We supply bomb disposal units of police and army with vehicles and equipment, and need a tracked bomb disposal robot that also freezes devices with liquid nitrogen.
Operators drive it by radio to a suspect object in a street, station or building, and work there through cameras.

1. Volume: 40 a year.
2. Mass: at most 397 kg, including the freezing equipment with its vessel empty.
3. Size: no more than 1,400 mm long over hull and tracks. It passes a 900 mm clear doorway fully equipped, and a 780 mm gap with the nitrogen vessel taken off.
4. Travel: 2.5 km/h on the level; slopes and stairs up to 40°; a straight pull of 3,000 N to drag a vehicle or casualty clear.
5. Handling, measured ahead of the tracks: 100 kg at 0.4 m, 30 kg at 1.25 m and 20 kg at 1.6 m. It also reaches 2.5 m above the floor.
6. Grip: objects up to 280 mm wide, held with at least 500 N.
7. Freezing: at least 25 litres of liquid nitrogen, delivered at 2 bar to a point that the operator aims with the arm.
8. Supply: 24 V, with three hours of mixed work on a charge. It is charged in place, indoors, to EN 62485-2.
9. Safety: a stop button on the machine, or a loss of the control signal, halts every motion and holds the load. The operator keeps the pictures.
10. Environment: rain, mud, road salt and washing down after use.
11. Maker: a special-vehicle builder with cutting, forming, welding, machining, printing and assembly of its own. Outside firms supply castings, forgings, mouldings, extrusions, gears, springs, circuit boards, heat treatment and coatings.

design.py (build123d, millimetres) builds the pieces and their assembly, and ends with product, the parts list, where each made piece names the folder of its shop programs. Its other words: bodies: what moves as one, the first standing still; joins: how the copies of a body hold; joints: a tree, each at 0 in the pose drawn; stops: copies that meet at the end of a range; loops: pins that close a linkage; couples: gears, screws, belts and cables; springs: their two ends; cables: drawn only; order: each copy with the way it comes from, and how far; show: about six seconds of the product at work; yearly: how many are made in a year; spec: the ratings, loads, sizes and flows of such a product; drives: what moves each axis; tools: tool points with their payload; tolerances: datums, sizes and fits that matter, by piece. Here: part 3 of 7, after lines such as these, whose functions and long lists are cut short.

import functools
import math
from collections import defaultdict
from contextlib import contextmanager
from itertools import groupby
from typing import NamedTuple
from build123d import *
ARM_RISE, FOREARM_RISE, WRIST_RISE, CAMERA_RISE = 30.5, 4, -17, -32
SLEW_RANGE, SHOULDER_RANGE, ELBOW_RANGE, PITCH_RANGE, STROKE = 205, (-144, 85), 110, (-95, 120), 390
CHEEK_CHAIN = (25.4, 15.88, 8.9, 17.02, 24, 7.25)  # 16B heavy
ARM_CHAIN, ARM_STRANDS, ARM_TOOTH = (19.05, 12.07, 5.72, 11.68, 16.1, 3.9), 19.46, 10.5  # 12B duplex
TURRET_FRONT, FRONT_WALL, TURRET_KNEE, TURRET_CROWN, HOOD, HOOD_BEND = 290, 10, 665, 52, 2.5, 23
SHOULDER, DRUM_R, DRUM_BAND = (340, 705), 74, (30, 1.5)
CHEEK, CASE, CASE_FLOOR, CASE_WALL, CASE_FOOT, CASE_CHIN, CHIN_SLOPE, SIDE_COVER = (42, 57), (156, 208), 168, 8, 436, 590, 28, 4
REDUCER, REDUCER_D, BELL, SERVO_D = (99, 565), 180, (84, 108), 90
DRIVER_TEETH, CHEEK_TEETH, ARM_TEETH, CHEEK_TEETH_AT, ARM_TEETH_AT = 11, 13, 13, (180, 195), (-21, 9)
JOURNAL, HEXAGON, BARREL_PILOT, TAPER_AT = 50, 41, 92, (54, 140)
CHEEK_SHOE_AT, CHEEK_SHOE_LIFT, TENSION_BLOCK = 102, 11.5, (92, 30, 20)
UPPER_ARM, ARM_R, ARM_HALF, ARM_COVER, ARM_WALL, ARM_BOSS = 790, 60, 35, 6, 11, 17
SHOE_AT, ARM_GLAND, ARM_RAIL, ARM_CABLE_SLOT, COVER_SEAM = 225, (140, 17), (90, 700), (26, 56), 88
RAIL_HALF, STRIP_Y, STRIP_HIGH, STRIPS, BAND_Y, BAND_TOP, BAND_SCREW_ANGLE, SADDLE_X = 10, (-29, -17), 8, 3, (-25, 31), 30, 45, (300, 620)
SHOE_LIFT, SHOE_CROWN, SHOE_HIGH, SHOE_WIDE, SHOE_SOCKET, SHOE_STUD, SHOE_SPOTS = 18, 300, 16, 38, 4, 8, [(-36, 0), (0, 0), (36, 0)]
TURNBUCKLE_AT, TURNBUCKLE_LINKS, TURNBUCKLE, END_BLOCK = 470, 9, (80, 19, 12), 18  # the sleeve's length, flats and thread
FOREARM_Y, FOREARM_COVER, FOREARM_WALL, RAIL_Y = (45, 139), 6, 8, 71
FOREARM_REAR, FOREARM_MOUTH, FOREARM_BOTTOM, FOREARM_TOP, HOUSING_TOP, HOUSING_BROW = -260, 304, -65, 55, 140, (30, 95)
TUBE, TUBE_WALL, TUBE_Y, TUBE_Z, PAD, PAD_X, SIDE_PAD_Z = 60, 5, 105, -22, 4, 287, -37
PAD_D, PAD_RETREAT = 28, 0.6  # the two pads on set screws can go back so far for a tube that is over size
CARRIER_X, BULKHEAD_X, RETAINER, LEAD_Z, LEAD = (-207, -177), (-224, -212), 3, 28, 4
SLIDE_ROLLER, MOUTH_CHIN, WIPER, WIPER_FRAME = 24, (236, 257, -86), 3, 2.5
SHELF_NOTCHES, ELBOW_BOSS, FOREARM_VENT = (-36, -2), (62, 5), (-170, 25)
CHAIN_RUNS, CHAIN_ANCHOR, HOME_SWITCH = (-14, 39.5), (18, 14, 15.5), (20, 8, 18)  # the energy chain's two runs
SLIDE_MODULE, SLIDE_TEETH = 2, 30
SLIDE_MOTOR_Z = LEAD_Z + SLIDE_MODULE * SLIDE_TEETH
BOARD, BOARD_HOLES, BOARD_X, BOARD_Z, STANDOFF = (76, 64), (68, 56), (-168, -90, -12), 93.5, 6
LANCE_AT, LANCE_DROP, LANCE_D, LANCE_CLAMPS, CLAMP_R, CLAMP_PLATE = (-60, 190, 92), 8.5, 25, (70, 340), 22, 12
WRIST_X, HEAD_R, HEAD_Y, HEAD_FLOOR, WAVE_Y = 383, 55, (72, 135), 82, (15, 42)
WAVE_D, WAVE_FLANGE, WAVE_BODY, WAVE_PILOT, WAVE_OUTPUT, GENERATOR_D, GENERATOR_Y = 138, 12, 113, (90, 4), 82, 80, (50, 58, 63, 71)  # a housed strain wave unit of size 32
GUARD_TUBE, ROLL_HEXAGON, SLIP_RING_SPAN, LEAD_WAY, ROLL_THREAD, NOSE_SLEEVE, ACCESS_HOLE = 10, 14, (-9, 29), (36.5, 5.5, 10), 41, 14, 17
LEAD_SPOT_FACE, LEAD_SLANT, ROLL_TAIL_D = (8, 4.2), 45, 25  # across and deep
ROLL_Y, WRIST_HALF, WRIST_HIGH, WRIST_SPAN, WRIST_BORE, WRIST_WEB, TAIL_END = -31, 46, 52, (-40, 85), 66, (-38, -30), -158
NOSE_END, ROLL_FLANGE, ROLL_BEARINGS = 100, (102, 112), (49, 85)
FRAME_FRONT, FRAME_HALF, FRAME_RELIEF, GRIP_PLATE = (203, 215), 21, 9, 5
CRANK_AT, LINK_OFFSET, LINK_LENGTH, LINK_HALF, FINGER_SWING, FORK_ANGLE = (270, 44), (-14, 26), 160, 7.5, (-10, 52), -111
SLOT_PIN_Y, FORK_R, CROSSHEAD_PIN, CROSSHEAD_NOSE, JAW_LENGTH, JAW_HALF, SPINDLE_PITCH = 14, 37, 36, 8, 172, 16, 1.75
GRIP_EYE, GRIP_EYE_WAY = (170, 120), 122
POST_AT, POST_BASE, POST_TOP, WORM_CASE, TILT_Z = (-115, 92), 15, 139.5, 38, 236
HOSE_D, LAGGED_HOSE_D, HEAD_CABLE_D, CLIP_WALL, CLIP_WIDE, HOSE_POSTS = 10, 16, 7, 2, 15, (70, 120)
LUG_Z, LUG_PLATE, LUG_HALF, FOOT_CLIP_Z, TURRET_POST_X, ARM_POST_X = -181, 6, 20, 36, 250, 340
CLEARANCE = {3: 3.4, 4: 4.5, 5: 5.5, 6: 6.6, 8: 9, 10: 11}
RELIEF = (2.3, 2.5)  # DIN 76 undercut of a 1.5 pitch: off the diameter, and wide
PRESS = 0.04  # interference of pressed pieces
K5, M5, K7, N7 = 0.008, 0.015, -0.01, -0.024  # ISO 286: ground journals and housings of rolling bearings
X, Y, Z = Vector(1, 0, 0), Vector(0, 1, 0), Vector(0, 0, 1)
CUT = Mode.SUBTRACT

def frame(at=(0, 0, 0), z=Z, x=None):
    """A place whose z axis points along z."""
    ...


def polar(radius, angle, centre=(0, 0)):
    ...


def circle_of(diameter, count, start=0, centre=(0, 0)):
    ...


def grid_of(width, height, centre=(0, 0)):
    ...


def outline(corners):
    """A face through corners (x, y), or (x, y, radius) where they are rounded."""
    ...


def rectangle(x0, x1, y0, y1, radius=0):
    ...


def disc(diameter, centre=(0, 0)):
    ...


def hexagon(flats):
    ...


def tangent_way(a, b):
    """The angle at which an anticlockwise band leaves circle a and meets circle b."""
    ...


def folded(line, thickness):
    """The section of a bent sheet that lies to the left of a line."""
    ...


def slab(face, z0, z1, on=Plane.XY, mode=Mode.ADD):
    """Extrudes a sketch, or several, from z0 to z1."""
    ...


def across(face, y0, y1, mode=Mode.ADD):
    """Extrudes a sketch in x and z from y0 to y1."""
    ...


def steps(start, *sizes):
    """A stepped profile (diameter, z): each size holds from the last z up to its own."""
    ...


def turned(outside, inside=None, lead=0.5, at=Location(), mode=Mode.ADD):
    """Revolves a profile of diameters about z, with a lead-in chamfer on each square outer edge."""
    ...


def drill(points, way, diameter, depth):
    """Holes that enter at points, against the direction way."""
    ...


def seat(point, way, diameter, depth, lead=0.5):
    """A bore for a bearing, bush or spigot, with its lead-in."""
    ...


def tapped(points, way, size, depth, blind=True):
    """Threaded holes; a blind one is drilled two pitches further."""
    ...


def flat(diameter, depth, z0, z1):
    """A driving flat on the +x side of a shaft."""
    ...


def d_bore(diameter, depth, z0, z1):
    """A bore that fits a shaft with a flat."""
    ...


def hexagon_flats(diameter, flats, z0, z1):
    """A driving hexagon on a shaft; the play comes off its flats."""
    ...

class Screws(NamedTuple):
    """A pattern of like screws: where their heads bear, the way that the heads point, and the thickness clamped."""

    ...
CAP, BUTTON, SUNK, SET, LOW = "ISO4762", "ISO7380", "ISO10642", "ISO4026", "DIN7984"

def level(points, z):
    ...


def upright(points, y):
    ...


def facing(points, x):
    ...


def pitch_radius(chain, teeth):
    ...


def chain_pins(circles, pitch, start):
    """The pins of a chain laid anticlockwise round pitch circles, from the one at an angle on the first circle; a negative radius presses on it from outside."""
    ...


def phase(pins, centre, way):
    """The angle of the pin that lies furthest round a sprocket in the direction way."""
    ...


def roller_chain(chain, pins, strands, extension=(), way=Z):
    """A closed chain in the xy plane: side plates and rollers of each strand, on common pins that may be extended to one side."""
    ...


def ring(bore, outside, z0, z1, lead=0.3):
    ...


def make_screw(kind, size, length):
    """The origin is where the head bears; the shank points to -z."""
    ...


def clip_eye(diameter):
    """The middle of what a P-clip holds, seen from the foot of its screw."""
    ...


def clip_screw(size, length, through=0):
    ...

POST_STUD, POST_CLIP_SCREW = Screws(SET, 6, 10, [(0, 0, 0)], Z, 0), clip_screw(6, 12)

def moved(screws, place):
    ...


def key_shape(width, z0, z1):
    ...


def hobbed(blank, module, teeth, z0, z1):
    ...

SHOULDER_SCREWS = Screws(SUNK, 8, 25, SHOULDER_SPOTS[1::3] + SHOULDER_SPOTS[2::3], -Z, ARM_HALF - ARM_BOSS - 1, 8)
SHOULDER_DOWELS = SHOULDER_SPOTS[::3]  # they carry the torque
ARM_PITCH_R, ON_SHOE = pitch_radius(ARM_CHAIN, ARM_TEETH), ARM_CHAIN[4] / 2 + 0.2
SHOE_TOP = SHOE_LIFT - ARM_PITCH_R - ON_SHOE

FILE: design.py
ARM_PINS = chain_pins([(UPPER_ARM, 0, ARM_PITCH_R), (0, 0, ARM_PITCH_R), (SHOE_AT, SHOE_TOP - SHOE_CROWN, -SHOE_CROWN - ON_SHOE)], ARM_CHAIN[0], FOREARM_RISE - ARM_RISE)
SHAFT_ANGLE = {1: ARM_RISE, -1: ARM_RISE + phase(ARM_PINS, (0, 0), (-1, 0))}
CHEEK_CIRCLES, ON_CHEEK_SHOE = [(*SHOULDER, pitch_radius(CHEEK_CHAIN, CHEEK_TEETH)), (*REDUCER, pitch_radius(CHEEK_CHAIN, DRIVER_TEETH))], CHEEK_CHAIN[4] / 2 + 0.3
CHEEK_SHOE = Pos(REDUCER[0], 0, REDUCER[1]) * Rot(0, -90 - tangent_way(*CHEEK_CIRCLES[::-1]), 0) * Pos(CHEEK_SHOE_AT, 0, CHEEK_SHOE_LIFT - CHEEK_CIRCLES[1][2] - ON_CHEEK_SHOE)
CHEEK_CROWN = (CHEEK_SHOE * Pos(0, 0, -SHOE_CROWN)).position
CHEEK_PINS = {side: chain_pins([*CHEEK_CIRCLES, (CHEEK_CROWN.X, CHEEK_CROWN.Z, -SHOE_CROWN - ON_CHEEK_SHOE)], CHEEK_CHAIN[0], angle % (360 / CHEEK_TEETH)) for side, angle in SHAFT_ANGLE.items()}

# In the frame of a shoe, x runs along the strand and z points from the crown into the loop
BLOCK_FOOT, BLOCK_BACK = CASE_FLOOR - sum(CHEEK_TEETH_AT) / 2, -SHOE_HIGH - 2 - TENSION_BLOCK[2]
TENSION_BLOCK_SCREWS = Screws(CAP, 8, 40, upright([(x, BLOCK_BACK + TENSION_BLOCK[2] / 2) for x in (-18, 18)], BLOCK_FOOT + TENSION_BLOCK[1]), Y, TENSION_BLOCK[1], CASE_FLOOR - CASE[0])


def cheek_shoe_place(side):
    return Pos(0, side * sum(CHEEK_TEETH_AT) / 2, 0) * CHEEK_SHOE * Rot(0, 0, 90 - 90 * side)


def shoe_screws(length):
    """The two set screws that push a chain shoe, and the stud between them that pulls it onto their tips."""
    return [Screws(SET, 8, length, level(spots, depth - SHOE_HIGH - length), -Z, length - depth) for spots, depth in ((SHOE_SPOTS[::2], SHOE_SOCKET), (SHOE_SPOTS[1:2], SHOE_STUD))]


def make_chain_shoe():
    """Hardened and greased, it lifts a chain's lower strand until the joint has no play; its stud holds it when that strand is slack."""
    push, pull = shoe_screws(40)
    with BuildPart() as part:
        across((rectangle(-50, 50, -SHOE_HIGH, SHOE_HIGH, 2) & disc(2 * SHOE_CROWN, (0, -SHOE_CROWN))).face(), -SHOE_WIDE / 2, SHOE_WIDE / 2)
        drill(push.below(push.grip), -Z, 8.2, SHOE_SOCKET)
        pull.tap()
    return part.part


def make_tension_block():
    """It carries the set screws of a cheek chain's shoe."""
    length, high, wide = TENSION_BLOCK
    with BuildPart() as part:
        slab(rectangle(-length / 2, length / 2, BLOCK_FOOT, BLOCK_FOOT + high), BLOCK_BACK, BLOCK_BACK + wide)
        tapped(level(SHOE_SPOTS[::2], BLOCK_BACK), -Z, 8, wide, blind=False)
        drill(level(SHOE_SPOTS[1:2], BLOCK_BACK), -Z, CLEARANCE[8], wide)
        TENSION_BLOCK_SCREWS.clear()
    return part.part


def make_shoulder_chain():
    return roller_chain(CHEEK_CHAIN, CHEEK_PINS[1], (0,))


def make_elbow_drive_chain():
    return roller_chain(CHEEK_CHAIN, CHEEK_PINS[-1], (0,))


def make_arm_chain():
    """A turnbuckle with 42 of take-up closes its lower strand, where it meets neither shoe nor sprocket. End bolts, locknuts and sleeve are drawn as one with the chain"""
    first = next(k for k, (x, z) in enumerate(ARM_PINS) if z < 0 and TURNBUCKLE_AT < x < UPPER_ARM - ARM_R)
    start, end = Vector(*ARM_PINS[first]), Vector(*ARM_PINS[first + TURNBUCKLE_LINKS])
    strand, half = Plane(frame((start + end) / 2, end - start, Z)), (end - start).length / 2
    (length, flats, size), (*_, inner, height, plates) = TURNBUCKLE, ARM_CHAIN
    wide = (ARM_STRANDS + inner) / 2 + plates / 2
    with BuildPart() as part:
        add(roller_chain(ARM_CHAIN, ARM_PINS, (-ARM_STRANDS / 2, ARM_STRANDS / 2)))
        slab(rectangle(-ARM_HALF, ARM_HALF, -height, height), height / 2 - half, half - height / 2, strand, CUT)
        slab(disc(size), END_BLOCK - half, half - END_BLOCK, strand)
        slab(hexagon(flats), -length / 2, length / 2, strand)
        for side in (-1, 1):
            slab(rectangle(-wide, wide, 0.5 - height / 2, height / 2 - 0.5), *sorted((side * half, side * (half - END_BLOCK))), strand)
            slab(Rot(0, 0, 30) * hexagon(flats), *sorted((side * length / 2, side * (length + size) / 2)), strand)
    return part.part

# ======================================================================== Upper arm: x along it from the shoulder axis

ARM_FACE, ARM_INSIDE, CHAIN_Y = ARM_COVER - ARM_HALF, ARM_R - ARM_WALL, sum(ARM_TEETH_AT) / 2
ARM_SCREW_SPOTS = upright([(ARM_WALL / 2 - ARM_R, 0), *((x, side * (ARM_R - ARM_WALL / 2)) for x in range(0, 701, 70) for side in (-1, 1))], -ARM_HALF)
SHOULDER_PLATE_SCREWS, ARM_COVER_SCREWS = (Screws(SUNK, 4, 16, spots, -Y, ARM_COVER) for spots in (ARM_SCREW_SPOTS[:5], ARM_SCREW_SPOTS[5:]))
ELBOW_CAP_SPOTS = upright(circle_of(2 * ARM_R - ARM_WALL, 6, -90, (UPPER_ARM, 0)), -ARM_HALF - 6)
ELBOW_CAP_SCREWS = [Screws(CAP, 5, 25, ELBOW_CAP_SPOTS[:4], -Y, ARM_COVER + 6), Screws(CAP, 5, 12, ELBOW_CAP_SPOTS[4:], -Y, 6, ARM_COVER)]
RAIL_SCREWS = Screws(BUTTON, 4, 12, [(x, CHAIN_Y, -ARM_R - 5) for x in (110, 310, 450, 590, 680)], -Z, 5)
TENSION_SPOTS = [(SHOE_AT + x, CHAIN_Y, -ARM_R) for x, _ in SHOE_SPOTS]
SHOULDER_PLATE_DOWELS, ARM_COVER_DOWELS = (upright([(x, side * (ARM_R - ARM_WALL / 2)) for side in (-1, 1)], -ARM_HALF) for x in (45, UPPER_ARM - 45))  # they take the chain's pull
ARM_FLOOR, STRIP_PITCH = ARM_HALF - 7, (ARM_RAIL[1] - ARM_RAIL[0]) // STRIPS
STRIP_PLACES = [frame((ARM_RAIL[0] + (k + 0.5) * STRIP_PITCH, sum(STRIP_Y) / 2, -ARM_R), -Z) for k in range(STRIPS)]
STRIP_SCREWS = Screws(SUNK, 4, 16, level([(-65, 0), (65, 0)], STRIP_HIGH), Z, STRIP_HIGH, ARM_WALL)
BAND_R = ARM_R + HOOD
BAND_LINE = [(BAND_TOP, BAND_R), (-BAND_R, BAND_R, BAND_R), (-BAND_R, -BAND_R, BAND_R), (ARM_RAIL[0] - 1, -BAND_R)]
BAND_SCREWS = [Screws(BUTTON, 4, 8, [(x, y, up * BAND_R) for x in xs for y in (BAND_Y[0] + 8, BAND_Y[1] - 8)], Z * up, HOOD) for up, xs in ((1, [20]), (-1, [20, 81]))]
BAND_SCREWS.append(moved(BAND_SCREWS[0], Rot(0, -BAND_SCREW_ANGLE, 0) * Pos(-20, 0, 0))._replace(grip=HOOD - 0.5))
SADDLE_PLACES = [frame((x, ARM_FLOOR, 0), -Y) for x in SADDLE_X]
SADDLE_SCREWS = Screws(BUTTON, 4, 16, level([(0, -14), (0, 14)], ARM_FLOOR - ARM_HALF), -Z, ARM_HALF - ARM_FLOOR, 11)
ARM_POST = frame((ARM_POST_X, ARM_HALF, ARM_WALL / 2 - ARM_R), Y, -Z)  # beyond the sweep of turret, elbow housing and overview head


def arm_outline(radius):
    return rectangle(-radius, UPPER_ARM + radius, -radius, radius, radius)


def make_upper_arm():
    """A channel that houses the elbow's chain."""
    fittings = [moved(screws, place) for screws, places in ((STRIP_SCREWS, STRIP_PLACES), (SADDLE_SCREWS, SADDLE_PLACES)) for place in places]
    with BuildPart() as part:
        across(arm_outline(ARM_R), ARM_FACE, ARM_HALF)
        across(arm_outline(ARM_INSIDE), ARM_FACE, ARM_BOSS, CUT)
        across(rectangle(60, UPPER_ARM - 60, -ARM_INSIDE, ARM_INSIDE, 12), ARM_FACE, ARM_FLOOR, CUT)
        drill([(0, ARM_BOSS, 0)], -Y, 92, 1)
        drill([(0, ARM_HALF, 0)], Y, JOURNAL, ARM_HALF)
        seat((UPPER_ARM, ARM_BOSS, 0), -Y, 80 + K7, 16)
        drill([(UPPER_ARM, ARM_HALF, 0)], Y, 72, ARM_HALF)
        drill([(*ARM_GLAND, -ARM_R)], -Z, 20, ARM_WALL)  # M20 x 1.5
        tapped(TENSION_SPOTS[::2], -Z, 8, ARM_WALL, blind=False)
        drill(TENSION_SPOTS[1:2], -Z, CLEARANCE[8], ARM_WALL)
        drill(SHOULDER_PLATE_DOWELS + ARM_COVER_DOWELS, -Y, 6, 18)
        drill(upright([p[:2] for p in SHOULDER_DOWELS], ARM_HALF), Y, 8, SHOULDER_SCREWS.grip)
        for screws in (moved(SHOULDER_SCREWS, frame(z=Y)), *fittings[STRIPS:]):
            screws.clear()
        for screws in (SHOULDER_PLATE_SCREWS, ARM_COVER_SCREWS, ELBOW_CAP_SCREWS[0], RAIL_SCREWS._replace(through=ARM_WALL), *BAND_SCREWS, *fittings[:STRIPS], moved(POST_STUD, ARM_POST)):
            screws.tap()
    return part.part


def make_shoulder_plate():
    """The end of the arm's cover that stays between the cheeks."""
    with BuildPart() as part:
        across(outline([(-ARM_R, -ARM_R, ARM_R), (COVER_SEAM, -ARM_R), (COVER_SEAM, ARM_R), (-ARM_R, ARM_R, ARM_R)]), -ARM_HALF, ARM_FACE)
        drill([(0, -ARM_HALF, 0)], -Y, 55, ARM_COVER)
        drill(SHOULDER_PLATE_DOWELS, -Y, 6, ARM_COVER)
        SHOULDER_PLATE_SCREWS.clear()
    return part.part


def make_arm_cover():
    """It comes off clear of the cheek, and bares the chain with its turnbuckle and shoe, and the cables."""
    start, end = COVER_SEAM + 0.4, UPPER_ARM + ARM_R
    with BuildPart() as part:
        across(outline([(start, -ARM_R), (end, -ARM_R, ARM_R), (end, ARM_R, ARM_R), (start, ARM_R)]), -ARM_HALF, ARM_FACE)
        across(rectangle(UPPER_ARM - ARM_CABLE_SLOT[1], UPPER_ARM - ARM_CABLE_SLOT[0], -9, 9, 6), -ARM_HALF, ARM_FACE, CUT)
        drill([(UPPER_ARM, -ARM_HALF, 0)], -Y, 39, ARM_COVER)
        drill(ARM_COVER_DOWELS, -Y, 6, ARM_COVER)
        ARM_COVER_SCREWS.clear()
        ELBOW_CAP_SCREWS[0].clear()
        ELBOW_CAP_SCREWS[1].tap()
    return part.part


def make_elbow_cap():
    """The cables turn under it, into the hollow elbow shaft."""
    with BuildPart() as part:
        turned([*steps(0, (2 * ARM_R, 6)), (99, 6), (99, 19), (81, 28)], [(93, 0), (93, 17), (77, 25), (0, 25), (0, 28)])
        for screws in ELBOW_CAP_SCREWS:
            screws.seen_from(ELBOW_CAP_PLACE).clear()
    return part.part


ELBOW_CAP_PLACE = frame((UPPER_ARM, -ARM_HALF, 0), -Y)


def make_arm_rail():
    """A rubbing strip under the arm, which also backs the chain's tension screws."""
    with BuildPart() as part:
        slab(rectangle(*ARM_RAIL, CHAIN_Y - RAIL_HALF, CHAIN_Y + RAIL_HALF, 3), -ARM_R - 5, -ARM_R)
        drill(TENSION_SPOTS, Z, CLEARANCE[8], 5)
        RAIL_SCREWS.clear()
    return part.part


def make_arm_strip():
    """One length of the rubbing strip beside the rail."""
    half, wide = STRIP_PITCH / 2 - 0.5, (STRIP_Y[1] - STRIP_Y[0]) / 2
    with BuildPart() as part:
        slab(rectangle(-half, half, -wide, wide), 0, STRIP_HIGH)
        STRIP_SCREWS.clear()
    return part.part


def make_arm_band():
    """It shields the arm's end between the drums."""
    with BuildPart() as part:
        across(folded(BAND_LINE, HOOD), *BAND_Y)
        for screws in BAND_SCREWS:
            screws._replace(grip=2 * HOOD).clear()
    return part.part


def make_cable_saddle():
    """It keeps the arm's two cables off the chain."""
    high = SADDLE_SCREWS.through
    with BuildPart() as part:
        slab(outline([(-20, 0), (-7.5, 0), (-7.5, 7, 3), (7.5, 7, 3), (7.5, 0), (20, 0), (20, high, 2), (-20, high, 2)]), -5, 5, Plane.YZ)
        SADDLE_SCREWS.tap()
    return part.part


ELBOW_SCREWS = Screws(SUNK, 8, 20, level(circle_of(84, 8, 22.5), FOREARM_Y[0] - 8), -Z, 8)


def make_elbow_shaft():
    hexagon_at, flange = (ARM_TEETH_AT[0] + 0.1, ARM_TEETH_AT[1] + 0.5), FOREARM_Y[0]
    with BuildPart() as part:
        turned(steps(-ARM_HALF - 1, (35, ARM_FACE + 2.1), (40, hexagon_at[0] - 1.85), (37.5, hexagon_at[0]), (47.3, hexagon_at[1]), (JOURNAL + M5, ARM_BOSS + 16), (58, flange - 8), (108, flange), (35.9, flange + 5)),
               [(28, -ARM_HALF - 1), (22, -ARM_HALF + 5), (22, flange - 8), (30, flange + 5)])  # the groove is to DIN 471
        hexagon_flats(JOURNAL, HEXAGON, *hexagon_at)
        ELBOW_SCREWS.clear()
    return part.part


# ======================================================================== Forearm: x along it from the elbow axis

FOREARM_LINE = [(FOREARM_REAR, -25, 12), (FOREARM_REAR + 45, FOREARM_BOTTOM, 12), (MOUTH_CHIN[0], FOREARM_BOTTOM, 11), (*MOUTH_CHIN[1:], 8), (FOREARM_MOUTH, MOUTH_CHIN[2], 1),
                (FOREARM_MOUTH, FOREARM_TOP, 3), (HOUSING_BROW[1], FOREARM_TOP, 11), (HOUSING_BROW[0], HOUSING_TOP, 6), (FOREARM_REAR, HOUSING_TOP, 6)]
FOREARM_FLOOR, COVER_FACE = FOREARM_Y[0] + FOREARM_WALL, FOREARM_Y[1] + FOREARM_COVER
CHANNEL_Z = (TUBE_Z - TUBE / 2 - PAD, FOREARM_TOP - FOREARM_WALL)
FOREARM_COVER_SCREWS = Screws(BUTTON, 4, 16, upright([*((x, FOREARM_BOTTOM + 4.5) for x in range(-190, 220, 80)), *((x, FOREARM_TOP - 4) for x in (-160, -70, 60, 140, 215)), (296, 32), (266, -78),
                                                      *((x, HOUSING_TOP - 4) for x in (-240, -110, 15)), (FOREARM_REAR + 4, 0), (FOREARM_REAR + 4, 70)], COVER_FACE), Y, FOREARM_COVER)
BULKHEAD_SCREWS = Screws(SUNK, 5, 20, upright([(sum(BULKHEAD_X) / 2, z) for z in (12, 60, 108)], FOREARM_Y[0]), -Y, FOREARM_WALL)
SLIDE_MOTOR_SCREWS = Screws(SUNK, 4, 20, facing(circle_of(42, 4, 45, (TUBE_Y, SLIDE_MOTOR_Z)), BULKHEAD_X[0]), -X, BULKHEAD_X[1] - BULKHEAD_X[0])
BULKHEAD_COVER_SCREWS = Screws(BUTTON, 5, 16, upright([(sum(BULKHEAD_X) / 2, z) for z in (LEAD_Z, SLIDE_MOTOR_Z)], COVER_FACE), Y, FOREARM_COVER)
RETAINER_SCREWS = Screws(SUNK, 4, 12, facing(grid_of(32, 32, (TUBE_Y, LEAD_Z)), BULKHEAD_X[0] - RETAINER), -X, RETAINER, BULKHEAD_X[1] - BULKHEAD_X[0])
LEAD_NUT_SCREWS = Screws(CAP, 5, 16, facing([(TUBE_Y + side * 19, LEAD_Z) for side in (-1, 1)], CARRIER_X[1] + 7), X, 7)
TUBE_SCREWS = [Screws(SUNK, 5, 16, upright([(CARRIER_X[1] + 15, TUBE_Z + z) for z in (-14, 14)], TUBE_Y + side * TUBE / 2), Y * side, TUBE_WALL + 0.2) for side in (-1, 1)]
POST_PLACE = Pos(*POST_AT, HOUSING_TOP)
POST_BASE_SCREWS = Screws(CAP, 6, 22, level(grid_of(96, 50), POST_BASE), Z, POST_BASE, FOREARM_WALL)
BROW_WAY = Vector(HOUSING_TOP - FOREARM_TOP, 0, HOUSING_BROW[1] - HOUSING_BROW[0]).normalized()
BROW_SOCKETS = [Vector(HOUSING_BROW[0], y, HOUSING_TOP) + Y.cross(BROW_WAY) * run for y, run in ((96, 22), (82, 54), (116, 54))]
BOARD_PLACES = [frame((x, FOREARM_FLOOR, BOARD_Z), Y, -X) for x in BOARD_X]
# Each guide pad: where its head lies, and the way it faces
FRONT_PADS = [((PAD_X, TUBE_Y, TUBE_Z + TUBE / 2 + PAD), -Z), ((PAD_X, RAIL_Y, SIDE_PAD_Z), Y), ((PAD_X, FOREARM_Y[1], SIDE_PAD_Z), -Y)]
PAD_STEM, PAD_WALLS = 5, (FOREARM_TOP - FRONT_PADS[0][0][2], RAIL_Y - FOREARM_Y[0])
PAD_SCREWS = [Screws(SET, 12, 16, [Vector(point) - way * (PAD_STEM + 16)], -way, 0) for point, way in FRONT_PADS[:2]]  # they set the slide's play
REAR_PADS = [((sum(CARRIER_X) / 2, y, z), way) for y, z, way in ((TUBE_Y, TUBE_Z - TUBE / 2, -Z), (TUBE_Y + 16, CHANNEL_Z[1] - PAD, Z), (TUBE_Y - TUBE / 2, SIDE_PAD_Z, -Y), (TUBE_Y + TUBE / 2, SIDE_PAD_Z, Y))]
ROLLER_AT = (PAD_X, TUBE_Z - (TUBE + SLIDE_ROLLER) / 2)  # the roller under the tube carries the load that the slide holds out
FOREARM_DOWELS = upright([(285, 24), (256, -67)], COVER_FACE)  # they take the roller's load from the cover
WIPER_SCREWS = Screws(BUTTON, 4, 12, facing([(y, z) for y in (63, 128) for z in (MOUTH_CHIN[2] + 5, FOREARM_TOP - 12)], FOREARM_MOUTH + WIPER + WIPER_FRAME), X, WIPER + WIPER_FRAME)
FIXED_ANCHOR, MOVING_ANCHOR = frame((27, FOREARM_FLOOR + ELBOW_BOSS[1], CHAIN_RUNS[1]), Y), frame((CARRIER_X[0] + 11, TUBE_Y - TUBE / 2, CHAIN_RUNS[0]), -Y)
ANCHOR_SCREWS = Screws(SUNK, 3, 8, level([(-4.5, 12), (4.5, 12)], 3), Z, 3)
SLIDE_SWITCH, JUNCTION_PLACE = frame((CARRIER_X[0] + 7, FOREARM_FLOOR, CHAIN_RUNS[0] + 12.5), Y), frame((42, FOREARM_FLOOR, 73), Y)
SWITCH_SCREWS = Screws(SUNK, 3, 25, level([(-6.5, 0), (6.5, 0)], HOME_SWITCH[2]), Z, HOME_SWITCH[2], 8)
JUNCTION_SCREWS = Screws(SUNK, 3, 20, level([(-7, -9), (7, 9)], 13), Z, 13, FOREARM_WALL)
LANCE_PLACE = Pos(*LANCE_AT) * Rot(0, LANCE_DROP, 0)
CLAMP_PLACES = [LANCE_PLACE * frame((x, 0, 0), X) for x in LANCE_CLAMPS]
CLAMP_SCREWS = Screws(SUNK, 5, 16, [(FOREARM_Y[1] - LANCE_AT[1], y, 0) for y in (-13, 3)], -X, FOREARM_COVER)
CLAMP_SET_SCREW = Screws(SET, 6, 10, [(0, LANCE_D / 2 + 10, 0)], Y, 0)
ELBOW_CLIP, ELBOW_CLIP_SCREW = frame((-clip_eye(HOSE_D).X, COVER_FACE, 0), Y), clip_screw(6, 8, FOREARM_COVER)  # it holds the hose on the elbow's axis


def make_forearm():
    """The elbow housing and the outer tube of the slide in one, open to the left."""
    rear, (low, high), open_side = FOREARM_REAR + FOREARM_WALL, CHANNEL_Z, FOREARM_Y[1]
    roof, rail, bridge, lintel = HOUSING_TOP - FOREARM_WALL, SIDE_PAD_Z + 15, PAD_X - 17, TUBE_Z + TUBE / 2 + PAD + PAD_RETREAT
    shelf, (boss, thick) = BULKHEAD_X[1] + 4, ELBOW_BOSS
    housing = [(shelf, high), (shelf, FOREARM_TOP), (HOUSING_BROW[1] - 10, FOREARM_TOP, 11), (HOUSING_BROW[0] - 4, roof, 11), (rear, roof, 11), (rear, rail, 11)]
    with BuildPart() as part:
        across(outline(FOREARM_LINE), *FOREARM_Y)
        across([outline([*housing, (-boss, rail, 11), (-boss, high, 11)]), rectangle(boss, bridge, rail, high, 11)], FOREARM_FLOOR, open_side, CUT)
        across([rectangle(-2 * boss, 2 * boss, rail, high), *(rectangle(x - 8.5, x + 8.5, high, FOREARM_TOP) for x in SHELF_NOTCHES)], FOREARM_FLOOR + thick, open_side, CUT)
        across(outline([(rear + 4, 0), (rear + 4, rail, 11), (rear + 42, low, 11), (FOREARM_MOUTH, low), (FOREARM_MOUTH, lintel), (rear + 4, lintel)]), RAIL_Y, open_side, CUT)
        across(disc(PAD_D + 2, (PAD_X, SIDE_PAD_Z)), RAIL_Y - PAD_RETREAT, RAIL_Y, CUT)
        seat((0, FOREARM_Y[0], 0), -Y, 36, FOREARM_WALL + thick)
        across(disc(SLIDE_ROLLER + 3, ROLLER_AT), RAIL_Y, open_side, CUT)
        drill(upright([ROLLER_AT], RAIL_Y), Y, 10, RAIL_Y - FOREARM_Y[0])
        drill(FOREARM_DOWELS, Y, 6, 18)
        drill([(rear + 52, RAIL_Y + 8, low)], Z, 3.4, low - FOREARM_BOTTOM)  # a weep hole
        for (point, way), wall in zip(FRONT_PADS[:2], PAD_WALLS):
            drill([point], way, 10.3, wall)
            tapped([Vector(point) - way * wall], -way, 12, wall - 2, blind=False)
        drill(BROW_SOCKETS, BROW_WAY, 20, FOREARM_WALL + 3)  # M20 x 1.5
        drill([POST_PLACE.position], Z, 16, FOREARM_WALL)
        tapped([(place * Pos(*spot)).position for place in BOARD_PLACES for spot in grid_of(*BOARD_HOLES)], Y, 3, 4.5)
        BULKHEAD_SCREWS.clear()
        for screws in (moved(ELBOW_SCREWS, frame(z=Y))._replace(through=FOREARM_WALL + thick + 2), FOREARM_COVER_SCREWS, WIPER_SCREWS):
            screws.tap()
        for screws, place in ((POST_BASE_SCREWS, POST_PLACE), (ANCHOR_SCREWS, FIXED_ANCHOR), (SWITCH_SCREWS, SLIDE_SWITCH), (JUNCTION_SCREWS, JUNCTION_PLACE)):
            moved(screws, place).tap()
    return part.part


def make_forearm_cover():
    with BuildPart() as part:
        across(outline(FOREARM_LINE), FOREARM_Y[1], COVER_FACE)
        drill([FRONT_PADS[2][0], *upright([ROLLER_AT], FOREARM_Y[1])], -Y, 10, FOREARM_COVER)
        drill(upright([FOREARM_VENT], COVER_FACE), Y, 20, FOREARM_COVER)  # M20 x 1.5
        drill(FOREARM_DOWELS, Y, 6, FOREARM_COVER)
        FOREARM_COVER_SCREWS.clear()
        BULKHEAD_COVER_SCREWS.clear()
        moved(ELBOW_CLIP_SCREW, ELBOW_CLIP).tap()
        for place in CLAMP_PLACES:
            moved(CLAMP_SCREWS, place).clear()
    return part.part


def make_guide_pad():
    with BuildPart() as part:
        turned(steps(-PAD_STEM, (10 + PRESS, 0), (PAD_D, PAD - 0.1)))
    return part.part


ROLLER_ENDS = (RAIL_Y + 0.4, FOREARM_Y[1] - 0.4)


def make_slide_roller():
    return ring(14, SLIDE_ROLLER, *ROLLER_ENDS, lead=0.5)


def mouth_plate(start, thickness, opening):
    with BuildPart() as part:
        slab(rectangle(FOREARM_FLOOR + 3, COVER_FACE, MOUTH_CHIN[2], FOREARM_TOP - 5, 4), start, start + thickness, Plane.YZ)
        slab(Pos(TUBE_Y, TUBE_Z) * rectangle(-opening / 2, opening / 2, -opening / 2, opening / 2), start, start + thickness, Plane.YZ, CUT)
        WIPER_SCREWS.clear()
    return part.part


def make_slide_wiper():
    return mouth_plate(FOREARM_MOUTH, WIPER, TUBE - 0.6)


def make_wiper_frame():
    return mouth_plate(FOREARM_MOUTH + WIPER, WIPER_FRAME, TUBE + 6)


ANCHOR_AXIS = 8.5


def make_chain_anchor():
    """An end bracket of the energy chain, with the grip for its cable."""
    length, wide, high = CHAIN_ANCHOR
    with BuildPart() as part:
        slab(outline([(-wide / 2, 0), (17, 0), (17, ANCHOR_SCREWS.grip), (wide / 2, ANCHOR_SCREWS.grip), (wide / 2, high), (-wide / 2, high)]), -length / 2, length / 2, Plane.YZ)
        drill([(length / 2, 0, ANCHOR_AXIS)], X, 9, length)
        ANCHOR_SCREWS.clear()
    return part.part


def make_home_switch():
    """It senses metal that passes its broad side."""
    length, wide, high = HOME_SWITCH
    with BuildPart() as part:
        slab(rectangle(-length / 2, length / 2, -wide / 2, wide / 2, 3), 0, high)
        SWITCH_SCREWS.clear()
    return part.part


def make_junction_block():
    with BuildPart() as part:
        slab(rectangle(-12, 12, -14, 14, 3), 0, JUNCTION_SCREWS.grip)
        JUNCTION_SCREWS.clear()
    return part.part


def make_slide_bulkhead():
    with BuildPart() as part:
        slab(rectangle(FOREARM_FLOOR, FOREARM_Y[1], 2, HOUSING_TOP - FOREARM_WALL - 8, 3), *BULKHEAD_X, Plane.YZ)
        seat((BULKHEAD_X[0], TUBE_Y, LEAD_Z), -X, 32 + N7, 10)
        drill([(BULKHEAD_X[0], TUBE_Y, LEAD_Z)], -X, 26, 12)
        drill([(BULKHEAD_X[0], TUBE_Y, SLIDE_MOTOR_Z)], -X, 28, 12)
        SLIDE_MOTOR_SCREWS.clear()
        for screws in (BULKHEAD_SCREWS, BULKHEAD_COVER_SCREWS, RETAINER_SCREWS):
            screws.tap()
    return part.part


def make_bearing_retainer():
    """Takes the lead screw's thrust from the outer ring of its bearing."""
    with BuildPart() as part:
        slab(rectangle(TUBE_Y - 24, TUBE_Y + 24, LEAD_Z - 24, LEAD_Z + 24, 8), BULKHEAD_X[0] - RETAINER, BULKHEAD_X[0], Plane.YZ)
        drill([(BULKHEAD_X[0], TUBE_Y, LEAD_Z)], X, 26, RETAINER)
        RETAINER_SCREWS.clear()
    return part.part


GEAR_HUB = 16


def gear_stub():
    """The keyed, threaded end that a slide gear sits on; z = 0 is the bulkhead's rear face."""
    turned(steps(-GEAR_HUB - 8, (10, 0.5 - GEAR_HUB), (12, 0)), lead=0.4)
    slab(key_shape(4, 2 - GEAR_HUB, -2), 3.5, 6, Plane.YZ, CUT)


def make_gear_key():
    with BuildPart() as part:
        slab(key_shape(4, 2 - GEAR_HUB, -2), 3.5, 7.5, Plane.YZ)
    return part.part


def slide_gear_blank():
    with BuildPart() as part:
        turned(steps(-GEAR_HUB, (SLIDE_MODULE * (SLIDE_TEETH + 2), -4), (18, 0)), steps(-GEAR_HUB, (12, 0)))
    return part.part


def make_slide_gear():
    with BuildPart() as part:
        add(hobbed(slide_gear_blank(), SLIDE_MODULE, SLIDE_TEETH, -GEAR_HUB, -4))
        slab(rectangle(0, 7.8, -2, 2), -GEAR_HUB, 0, mode=CUT)  # DIN 6885, 4 x 4
    return part.part


def make_lead_screw():
    with BuildPart() as part:
        gear_stub()
        turned(steps(0, (12.01, 10), (16, CARRIER_X[1] + STROKE + 32 - BULKHEAD_X[0])), lead=0)
    return part.part


def make_lead_nut():
    with BuildPart() as part:
        slab(disc(24, (TUBE_Y, LEAD_Z)), CARRIER_X[0] + 4, CARRIER_X[1], Plane.YZ)
        slab(rectangle(TUBE_Y - 25, TUBE_Y + 25, LEAD_Z - 13, LEAD_Z + 13, 8), CARRIER_X[1], CARRIER_X[1] + 7, Plane.YZ)
        drill([(CARRIER_X[1] + 7, TUBE_Y, LEAD_Z)], X, 16.1, 40)
        LEAD_NUT_SCREWS.clear()
    return part.part


SLIDE_MOTOR_PLACE = frame((BULKHEAD_X[0], TUBE_Y, SLIDE_MOTOR_Z), X)


def make_slide_motor():
    """Slip clutch, planetary gearhead, motor and multi-turn encoder."""
    with BuildPart() as part:
        turned(steps(6, (27.95, 12), (52, 40), (48, 70), (50, 160), (36, 178)), steps(6, (16.1, 30), (0, 178)), lead=0.8)
        SLIDE_MOTOR_SCREWS.seen_from(SLIDE_MOTOR_PLACE).tap()
    return part.part


def make_slide_motor_output():
    with BuildPart() as part:
        gear_stub()
        turned(steps(0, (16, 29.9)), lead=0)
    return part.part


CARRIER_WAY = TUBE_Y + 12


def make_nut_carrier():
    half, plug = TUBE / 2, TUBE / 2 - TUBE_WALL - 0.2
    with BuildPart() as part:
        slab(rectangle(TUBE_Y - half, TUBE_Y + half, TUBE_Z - half, CHANNEL_Z[1] - PAD, 2), *CARRIER_X, Plane.YZ)
        slab(rectangle(TUBE_Y - plug, TUBE_Y + plug, TUBE_Z - plug, TUBE_Z + plug, 4), CARRIER_X[1], CARRIER_X[1] + 30, Plane.YZ)
        drill([(CARRIER_X[0], TUBE_Y, LEAD_Z)], -X, 24, 30)
        drill([(CARRIER_X[0], CARRIER_WAY, TUBE_Z)], -X, 14, 60)
        for point, way in REAR_PADS:
            drill([point], way, 10, 6)
        for screws in (LEAD_NUT_SCREWS, *TUBE_SCREWS, moved(ANCHOR_SCREWS, MOVING_ANCHOR)):
            screws.tap()
    return part.part


def make_slide_tube():
    half, inner = TUBE / 2, TUBE / 2 - TUBE_WALL
    with BuildPart() as part:
        slab(rectangle(TUBE_Y - half, TUBE_Y + half, TUBE_Z - half, TUBE_Z + half), CARRIER_X[1], WRIST_X - HEAD_R, Plane.YZ)
        slab(rectangle(TUBE_Y - inner, TUBE_Y + inner, TUBE_Z - inner, TUBE_Z + inner), CARRIER_X[1], WRIST_X - HEAD_R, Plane.YZ, CUT)
        for screws in TUBE_SCREWS:
            screws.clear()
    return part.part


def make_lance_clamp():
    foot = COVER_FACE - LANCE_AT[1]
    with BuildPart() as part:
        slab(outline([(foot, -CLAMP_R), (CLAMP_R, -CLAMP_R, CLAMP_R), (CLAMP_R, CLAMP_R, CLAMP_R), (foot, CLAMP_R)]), -CLAMP_PLATE / 2, CLAMP_PLATE / 2)
        drill([(0, 0, CLAMP_PLATE / 2)], Z, LANCE_D + 0.2, CLAMP_PLATE)
        CLAMP_SCREWS.tap()
        tapped(CLAMP_SET_SCREW.points, Y, 6, 12, blind=False)
    return part.part


LANCE_LENGTH, NOZZLE_LENGTH = 540, 100


def make_lance_tube():
    return ring(LANCE_D - 4, LANCE_D, 0, LANCE_LENGTH, lead=0)


def make_lance_nozzle():
    """Its socket is welded to the tube all round."""
    fins = [size for z in (0, 24, 48) for size in ((46, z + 12), (34, z + 24))]
    with BuildPart() as part:
        turned(steps(-20, (31, -14), (37, 0), *fins, (54, NOZZLE_LENGTH)), steps(-20, (LANCE_D + 0.3, 0), (12, NOZZLE_LENGTH - 22), (40, NOZZLE_LENGTH)), lead=1)
    return part.part


def make_lance_valve():
    """A solenoid valve with the hose's union, on the lance's rear end."""
    with BuildPart() as part:
        turned(steps(-70, (18, -50), (38, 20)), steps(-70, (10, 0), (LANCE_D, 20)), lead=1)
    return part.part


# ======================================================================== Wrist: about the pitch axis

HEAD_LINE = [(-HEAD_R, -HEAD_R + 20), (-HEAD_R + 20, -HEAD_R), (HEAD_R, -HEAD_R, HEAD_R), (HEAD_R, HEAD_R, HEAD_R), (-HEAD_R + 20, HEAD_R), (-HEAD_R, HEAD_R - 20)]
HEAD_LID, LID_BOSS, MOTOR_TOP = HEAD_Y[1] + 14, (87, HEAD_Y[1] + 25), TUBE_Y + 19
HEAD_SCREWS = Screws(CAP, 6, 22, upright([polar(62.5, a) for a in range(-105, 106, 30)], HEAD_FLOOR), Y, HEAD_FLOOR - HEAD_Y[0], WAVE_FLANGE)
HEAD_DOWELS = upright([polar(62.5, a) for a in (-60, 60)], HEAD_FLOOR)
LID_SCREWS = Screws(CAP, 4, 16, upright(circle_of(96, 4, 45), HEAD_LID - 5), Y, HEAD_LID - 5 - HEAD_Y[1])
PITCH_MOTOR_SCREWS = Screws(SUNK, 4, 12, upright(grid_of(32, 32), HEAD_Y[0] + WAVE_PILOT[1]), -Y, HEAD_FLOOR - HEAD_Y[0] - WAVE_PILOT[1])
WRIST_SCREWS = Screws(LOW, 10, 20, level(circle_of(55, 4, 45), WAVE_Y[0] - 8), -Z, 8)  # from within the wrist body into the gear's output flange
WRIST_DOWELS = level(circle_of(55, 2, 90), WAVE_Y[0] - 12)  # they carry the torque
ENCODER_SCREWS = Screws(CAP, 3, 12, level(circle_of(33, 2, 90), MOTOR_TOP + 7), Z, 7)
PITCH_AXIS = frame(z=Y)
ROLL_AXIS = frame((0, ROLL_Y, 0), X)  # z along the gripper, x to the left, y up
ROLL_MOTOR_SCREWS = Screws(SUNK, 5, 16, level(circle_of(50, 4, 45), WRIST_WEB[1]), Z, WRIST_WEB[1] - WRIST_WEB[0])
ROLL_SWITCH, WEB_WAY = Pos(0, -27.5, WRIST_WEB[1]), 27
NOSE_SCREWS = [Screws(SUNK, 5, length, [way * reach + Z * 73.5], way, reach - WRIST_BORE / 2) for way, reach, length in ((Y, WRIST_HIGH, 25), (-Y, WRIST_HIGH, 25), (-X, WRIST_HALF, 20))]
TAIL_SCREWS = [Screws(SUNK, 4, 16, [way * WRIST_HIGH + Z * (WRIST_SPAN[0] - 7)], way, WRIST_HIGH - 41) for way in (Y, -Y)]


def make_wrist_head():
    """Its flange takes the strain wave gear's spigot and screws."""
    rim = WAVE_D / 2
    heel = rim + 20 - 2 * HEAD_R
    with BuildPart() as part:
        across(outline(HEAD_LINE), *HEAD_Y)
        across(outline([HEAD_LINE[0], (heel, -rim), (rim, -rim, rim), (rim, rim, rim), (heel, rim), HEAD_LINE[-1]]), HEAD_Y[0], HEAD_FLOOR)
        across([disc(80), rectangle(-HEAD_R, 0, -23, 23)], HEAD_FLOOR, HEAD_Y[1], CUT)
        seat((0, HEAD_Y[0], 0), -Y, *WAVE_PILOT)
        drill([(0, HEAD_Y[0], 0)], -Y, 30, HEAD_FLOOR - HEAD_Y[0])
        drill(HEAD_DOWELS, Y, 6, HEAD_SCREWS.grip)
        HEAD_SCREWS.clear()
        LID_SCREWS.tap()
        PITCH_MOTOR_SCREWS.clear()
    return part.part


def make_head_lid():
    with BuildPart() as part:
        across(outline(HEAD_LINE), HEAD_Y[1], HEAD_LID)
        across(disc(LID_BOSS[0]), HEAD_LID, LID_BOSS[1])  # room for the cable's bend
        across(disc(LID_BOSS[0] - 5), HEAD_Y[1], LID_BOSS[1] - 3, CUT)
        across(rectangle(4 - HEAD_R, 0, -23, 23, 11), HEAD_Y[1], HEAD_LID - 3, CUT)
        LID_SCREWS.clear(sunk=5)
    return part.part


def make_pitch_motor():
    """Bevel head with a hollow output; gearhead, motor, brake and encoder lie in the slide tube."""
    with BuildPart() as part:
        across(rectangle(-22, 22, -22, 22, 3), HEAD_FLOOR, MOTOR_TOP)
        turned(steps(22, (36, 30), (42, 170), (38, 195), (30, 208)), at=frame((0, TUBE_Y, 0), -X))
        drill([(0, HEAD_FLOOR, 0)], -Y, 24.1, 60)
        PITCH_MOTOR_SCREWS.tap()
        moved(ENCODER_SCREWS, PITCH_AXIS).tap()
    return part.part


def make_pitch_motor_output():
    with BuildPart() as part:
        turned(steps(HEAD_FLOOR + 0.5, (24, MOTOR_TOP - 0.5)), steps(HEAD_FLOOR + 0.5, (12, MOTOR_TOP - 0.5)))
        d_bore(18, 1.5, HEAD_FLOOR, HEAD_FLOOR + 18)
    return part.part


def make_pitch_clutch():
    start, hub = GENERATOR_Y[0] + 1, GENERATOR_Y[2]
    with BuildPart() as part:
        turned(steps(start, (18, hub), (28, HEAD_FLOOR), (18, HEAD_FLOOR + 16)), steps(start, (12, HEAD_FLOOR + 16)))
        flat(18, 1.5, start, hub)
        flat(18, 1.5, HEAD_FLOOR, HEAD_FLOOR + 16)
    return part.part


def make_wave_gear_case():
    start, end = WAVE_Y[0] + 1.5, HEAD_Y[0] + WAVE_PILOT[1] - 0.5
    with BuildPart() as part:
        turned(steps(start, (WAVE_BODY, HEAD_Y[0] - WAVE_FLANGE), (WAVE_D, HEAD_Y[0]), (WAVE_PILOT[0] - 0.03, end)), steps(start, (WAVE_OUTPUT + 0.1, end)), lead=0.8)
        drill([(x, -z, y) for x, y, z in HEAD_DOWELS], Z, 6, HEAD_SCREWS.length)
        HEAD_SCREWS.seen_from(PITCH_AXIS).tap()
    return part.part


def make_wave_gear_output():
    """The output flange with its tapped holes, and the flexspline's cup."""
    face, rim = WAVE_Y[0], GENERATOR_Y[3]
    with BuildPart() as part:
        turned(steps(face - 3, (23.97, face), (WAVE_OUTPUT, rim)), steps(face - 3, (GUARD_TUBE + 0.08, WAVE_Y[1]), (GENERATOR_D + 0.1, rim)))
        drill(WRIST_DOWELS, -Z, 8, 24)
        WRIST_SCREWS.tap()
    return part.part


def make_guard_tube():
    """It turns with the wrist: it keeps the cable off the fast shafts, and carries the pitch encoder's rotor."""
    return ring(GUARD_TUBE - 2, GUARD_TUBE, WAVE_Y[0] - 3, MOTOR_TOP + 8, lead=0)


def make_pitch_encoder_stator():
    with BuildPart() as part:
        add(ring(20.1, 42, MOTOR_TOP, MOTOR_TOP + ENCODER_SCREWS.grip))
        ENCODER_SCREWS.clear()
    return part.part


def make_pitch_encoder_rotor():
    return ring(GUARD_TUBE + 0.08, 20, MOTOR_TOP + 0.5, MOTOR_TOP + ENCODER_SCREWS.grip)


def make_wave_generator():
    """Its oval cam and thin bearing are drawn round"""
    start, cam, hub, end = GENERATOR_Y
    with BuildPart() as part:
        turned(steps(start, (30, cam), (GENERATOR_D, end)), steps(start, (0, hub), (40, end)))
        d_bore(18, 1.5, start, hub)
    return part.part


def wrist_section(scale=1.0):
    half, high = WRIST_HALF * scale, WRIST_HIGH * scale
    return outline([(-half, -high, 38 * scale), (half, -high, 18 * scale), (half, high, 18 * scale), (-half, high, 38 * scale)])


GEAR_SIDE_SCREWS = moved(WRIST_SCREWS, PITCH_AXIS).seen_from(ROLL_AXIS)

def make_wrist_body():
    """The screws that hold it on the gear go in through plugged holes in its far wall"""
    rear, front = WRIST_SPAN
    with BuildPart() as part:
        slab(wrist_section(), rear, front)
        slab(disc(82), rear - 14, rear)
        seat((0, 0, front), Z, WRIST_BORE, front - WRIST_WEB[1])
        drill([(0, 0, rear - 14)], -Z, WRIST_BORE + 4, WRIST_WEB[0] - rear + 14)
        drill([(0, 0, WRIST_WEB[0])], -Z, 36, 8)
        drill([(WEB_WAY, 0, WRIST_WEB[0])], -Z, 9, 8)
        drill([(WRIST_HALF, y, 0) for _, y, _ in WRIST_DOWELS], X, 8, 14)
        GEAR_SIDE_SCREWS.clear(sunk=2 * WRIST_HALF)
        drill([(WRIST_HALF, 0, 0)], X, 24, 24)
        for screws in (ROLL_MOTOR_SCREWS, *(s._replace(grip=s.grip + 2) for s in NOSE_SCREWS)):
            screws.clear()
        for screws in (moved(SWITCH_SCREWS, ROLL_SWITCH), *(s._replace(through=8) for s in TAIL_SCREWS)):
            screws.tap()
    return part.part


def make_wrist_screw():
    return make_screw(*WRIST_SCREWS[:3])


def make_blanking_plug():
    with BuildPart() as part:
        turned(steps(-8, (ACCESS_HOLE + 0.6, 0)), steps(-8, (ACCESS_HOLE - 3, -2), (0, 0)))
    return part.part


def make_wrist_tail():
    """The tapering cowl over the roll motor."""
    rear = WRIST_SPAN[0]
    with BuildPart() as part:
        loft([Plane.XY.offset(z) * wrist_section(scale) for z, scale in ((rear, 1), (rear - 30, 1), (rear - 62, 0.95), (TAIL_END + 12, 0.78), (TAIL_END, 0.56))])
        turned([(44, TAIL_END + 4), (66, TAIL_END + 20), (82.6, rear - 45), (82.6, rear)], lead=0, mode=CUT)
        for screws in TAIL_SCREWS:
            screws._replace(grip=screws.grip + 2).clear()
            drill(screws.below(-3), screws.way, 2.24 * screws.size, 3)
    return part.part


def make_roll_motor():
    """Planetary gearhead, motor, brake and encoder."""
    face = WRIST_WEB[0]
    with BuildPart() as part:
        turned(steps(face - 112, (38, face - 92), (46, face - 45), (60, face), (35.95, face + 4)), steps(face - 112, (0, face - 16), (16.1, face + 4)), lead=0.8)
        ROLL_MOTOR_SCREWS.tap()
        slab(rectangle(23, 32, -8, 8), face - 46, face, mode=CUT)
    return part.part


def make_roll_motor_output():
    with BuildPart() as part:
        turned(steps(WRIST_WEB[0] - 15.9, (16, WRIST_WEB[1] + 17)))
        hexagon_flats(16, ROLL_HEXAGON, WRIST_WEB[1] + 2, WRIST_WEB[1] + 17)
    return part.part


def make_roll_clutch():
    """The home switch finds a notch in its output flange."""
    face = SLIP_RING_SPAN[0] - 0.5
    with BuildPart() as part:
        turned(steps(WRIST_WEB[1] + 2, (44, face), (16, face + 16)))
        hexagon_flats(16, ROLL_HEXAGON, face, face + 16)
        slab(hexagon(ROLL_HEXAGON), WRIST_WEB[1], face - 3, mode=CUT)
        slab(rectangle(-4, 4, -22, -18), face - 8, face, mode=CUT)
    return part.part


def make_wrist_nose():
    front = WRIST_SPAN[1]
    with BuildPart() as part:
        turned([*steps(NOSE_SLEEVE, (WRIST_BORE - 0.04, front), (90, front + 5)), (80, NOSE_END)], [*steps(NOSE_SLEEVE, (55.2, ROLL_THREAD - 2)), *steps(ROLL_THREAD, (55 + N7, ROLL_BEARINGS[0] + 13.1), (48, ROLL_BEARINGS[1]), (55 + N7, NOSE_END))])
        for screws in NOSE_SCREWS:
            screws._replace(through=11).tap()
    return part.part


# The tool flange: four screws from the jaws' side and two dowels, on the 63 circle of ISO 9409-1
FLANGE_SCREWS = Screws(CAP, 6, 110, level([polar(31.5, a) for a in (28, 152, 208, 332)], FRAME_FRONT[1]), Z, FRAME_FRONT[1] - ROLL_FLANGE[1], ROLL_FLANGE[1] - ROLL_FLANGE[0])
FLANGE_DOWELS = level(circle_of(63, 2), ROLL_FLANGE[0] + 24)


def lead_hole(side):
    """Where a slanted hole of the roll shaft starts on its spot face, and the way out of it."""
    way = (-Z).rotate(Axis.X, side * LEAD_SLANT)
    return Vector(0, side * ROLL_TAIL_D / 2, LEAD_WAY[0]) - way * LEAD_SPOT_FACE[1], way


def make_roll_shaft():
    """The leads leave the front face of the slip ring's rotor, and pass into the bore by two slanted, spot-faced holes ahead of it."""
    start = SLIP_RING_SPAN[0]
    with BuildPart() as part:
        turned(steps(start, (ROLL_TAIL_D, ROLL_THREAD), (30, ROLL_BEARINGS[0] - 2), (30 - RELIEF[0], ROLL_BEARINGS[0] - 2 + RELIEF[1]), (30 + M5, ROLL_BEARINGS[1] + 13), (37, ROLL_FLANGE[0]), (82, ROLL_FLANGE[1])), steps(start, (ROLL_HEXAGON + 0.5, start + 19), (12, ROLL_FLANGE[1])))
        slab(hexagon(ROLL_HEXAGON), start, start + 16, mode=CUT)
        for spot, way in map(lead_hole, (-1, 1)):
            drill([spot], -way, LEAD_SPOT_FACE[0], ROLL_TAIL_D / 2)
            drill([spot], way, LEAD_WAY[1], LEAD_WAY[2])
        drill(FLANGE_DOWELS, Z, 8, 24)
        FLANGE_SCREWS.tap()
    return part.part


def make_roll_spacer():
    """The locknut clamps both inner rings against it, and leaves the balls free."""
    return ring(30.1, 37, ROLL_BEARINGS[0] + 13, ROLL_BEARINGS[1], lead=0.5)


# ======================================================================== Gripper: x along the roll axis

PLATE_FACE = FRAME_HALF + GRIP_PLATE
PLATE_SCREWS = [Screws(SUNK, 5, 16, level([(x, side * y) for x, y in ((152, 37.5), (177, 39.5), (202, 41)) for side in (-1, 1)], up * PLATE_FACE), Z * up, GRIP_PLATE) for up in (-1, 1)]
SPINDLE_SCREWS = Screws(SUNK, 4, 20, facing(circle_of(31, 4, 45), FRAME_FRONT[1]), X, FRAME_FRONT[1] - FRAME_FRONT[0])
LIFT_PLATE, LIFT_BASE, LIFT_HALF = 8, (153, 201, 47), 20
LIFT_LINE = [(206, -PLATE_FACE - 44), (234, -PLATE_FACE - 44, 2 * LIFT_PLATE), (234, -PLATE_FACE, 2 * LIFT_PLATE), (LIFT_BASE[0], -PLATE_FACE)]
LIFT_SCREWS = Screws(SUNK, 6, 25, level([(x, side * 37) for x in (164.5, 189.5) for side in (-1, 1)], -PLATE_FACE - LIFT_PLATE), -Z, LIFT_PLATE + GRIP_PLATE)
GRIP_EYE_PLACE = frame((GRIP_EYE[0], 0, PLATE_FACE + 21), X)
GRIP_EYE_SCREWS = Screws(CAP, 5, 40, [(235, side * 19, PLATE_FACE + 35) for side in (-1, 1)], Z, 35, GRIP_PLATE)
FINGER_PIVOTS = [CRANK_AT, (CRANK_AT[0] + LINK_OFFSET[0], CRANK_AT[1] + LINK_OFFSET[1])]
JAW_FACE = -(CRANK_AT[1] + LINK_LENGTH * math.sin(math.radians(FINGER_SWING[0]))) + 0.05
JAW_PAD, JAW_EDGES = (70, JAW_LENGTH, 4), (-11, 37)
SLEEVE_SCREW = Screws(SET, 4, 4, [(*polar(9, 45), (LINK_HALF + FRAME_HALF) / 2)], Vector(*polar(1, 45)), 0)
JAW_SCREWS = [Screws(SET, 4, 6, [(x, edge, (LINK_HALF + JAW_HALF) / 2)], way, 0) for x, edge, way in zip((0, LINK_OFFSET[0]), JAW_EDGES, (-Y, Y))]  # they hold the jaw's pins


def crosshead_pin_x(swing):
    return CRANK_AT[0] - (CRANK_AT[1] - SLOT_PIN_Y) / math.tan(math.radians(FORK_ANGLE + swing))


GRIP_STOP = round(crosshead_pin_x(FINGER_SWING[1])) + CROSSHEAD_NOSE + 5  # the pin that the crosshead meets when the jaws are open


def make_gripper_frame():
    rear, (web, front) = ROLL_FLANGE[1], FRAME_FRONT
    half = [(rear, 21), (rear, 41, 2), (190, 48, 20), (front, 48, 5)]
    with BuildPart() as part:
        slab(outline([*half, *((p[0], -p[1], *p[2:]) for p in half[::-1]), (web, -21), (web, 21)]), -FRAME_HALF, FRAME_HALF)
        drill([(web - 3, side * 18.5, FRAME_HALF) for side in (-1, 1)], Z, FRAME_RELIEF, 2 * FRAME_HALF)
        drill([(front, 0, 0)], X, 20, front - web)
        drill([(rear, y, 0) for y, _, _ in FLANGE_DOWELS], -X, 8.03, 16)
        SPINDLE_SCREWS.clear()
        moved(FLANGE_SCREWS, frame(z=X)).clear()
        for screws in (*PLATE_SCREWS, LIFT_SCREWS):
            screws.tap()
    return part.part


def gripper_plate(up):
    half = [(ROLL_FLANGE[1], 41, 2), (190, 48), (250, 90, 14), (290, 52, 20), (GRIP_STOP + 13, 12, 10)]
    with BuildPart() as part:
        slab(outline([*half, *((p[0], -p[1], *p[2:]) for p in half[::-1])]), *sorted((up * FRAME_HALF, up * PLATE_FACE)))
        drill([(x, side * y, up * PLATE_FACE) for x, y in FINGER_PIVOTS for side in (-1, 1)], Z * up, 10, GRIP_PLATE)
        drill([(GRIP_STOP, 0, up * PLATE_FACE)], Z * up, 10, GRIP_PLATE)
        PLATE_SCREWS[up > 0].clear()
        if up > 0:
            GRIP_EYE_SCREWS.tap()
            drill([(GRIP_EYE_WAY, 0, PLATE_FACE)], Z, 12, GRIP_PLATE)
        else:
            LIFT_SCREWS.clear()
    return part.part


def make_gripper_top_plate():
    return gripper_plate(1)


def make_gripper_bottom_plate():
    return gripper_plate(-1)
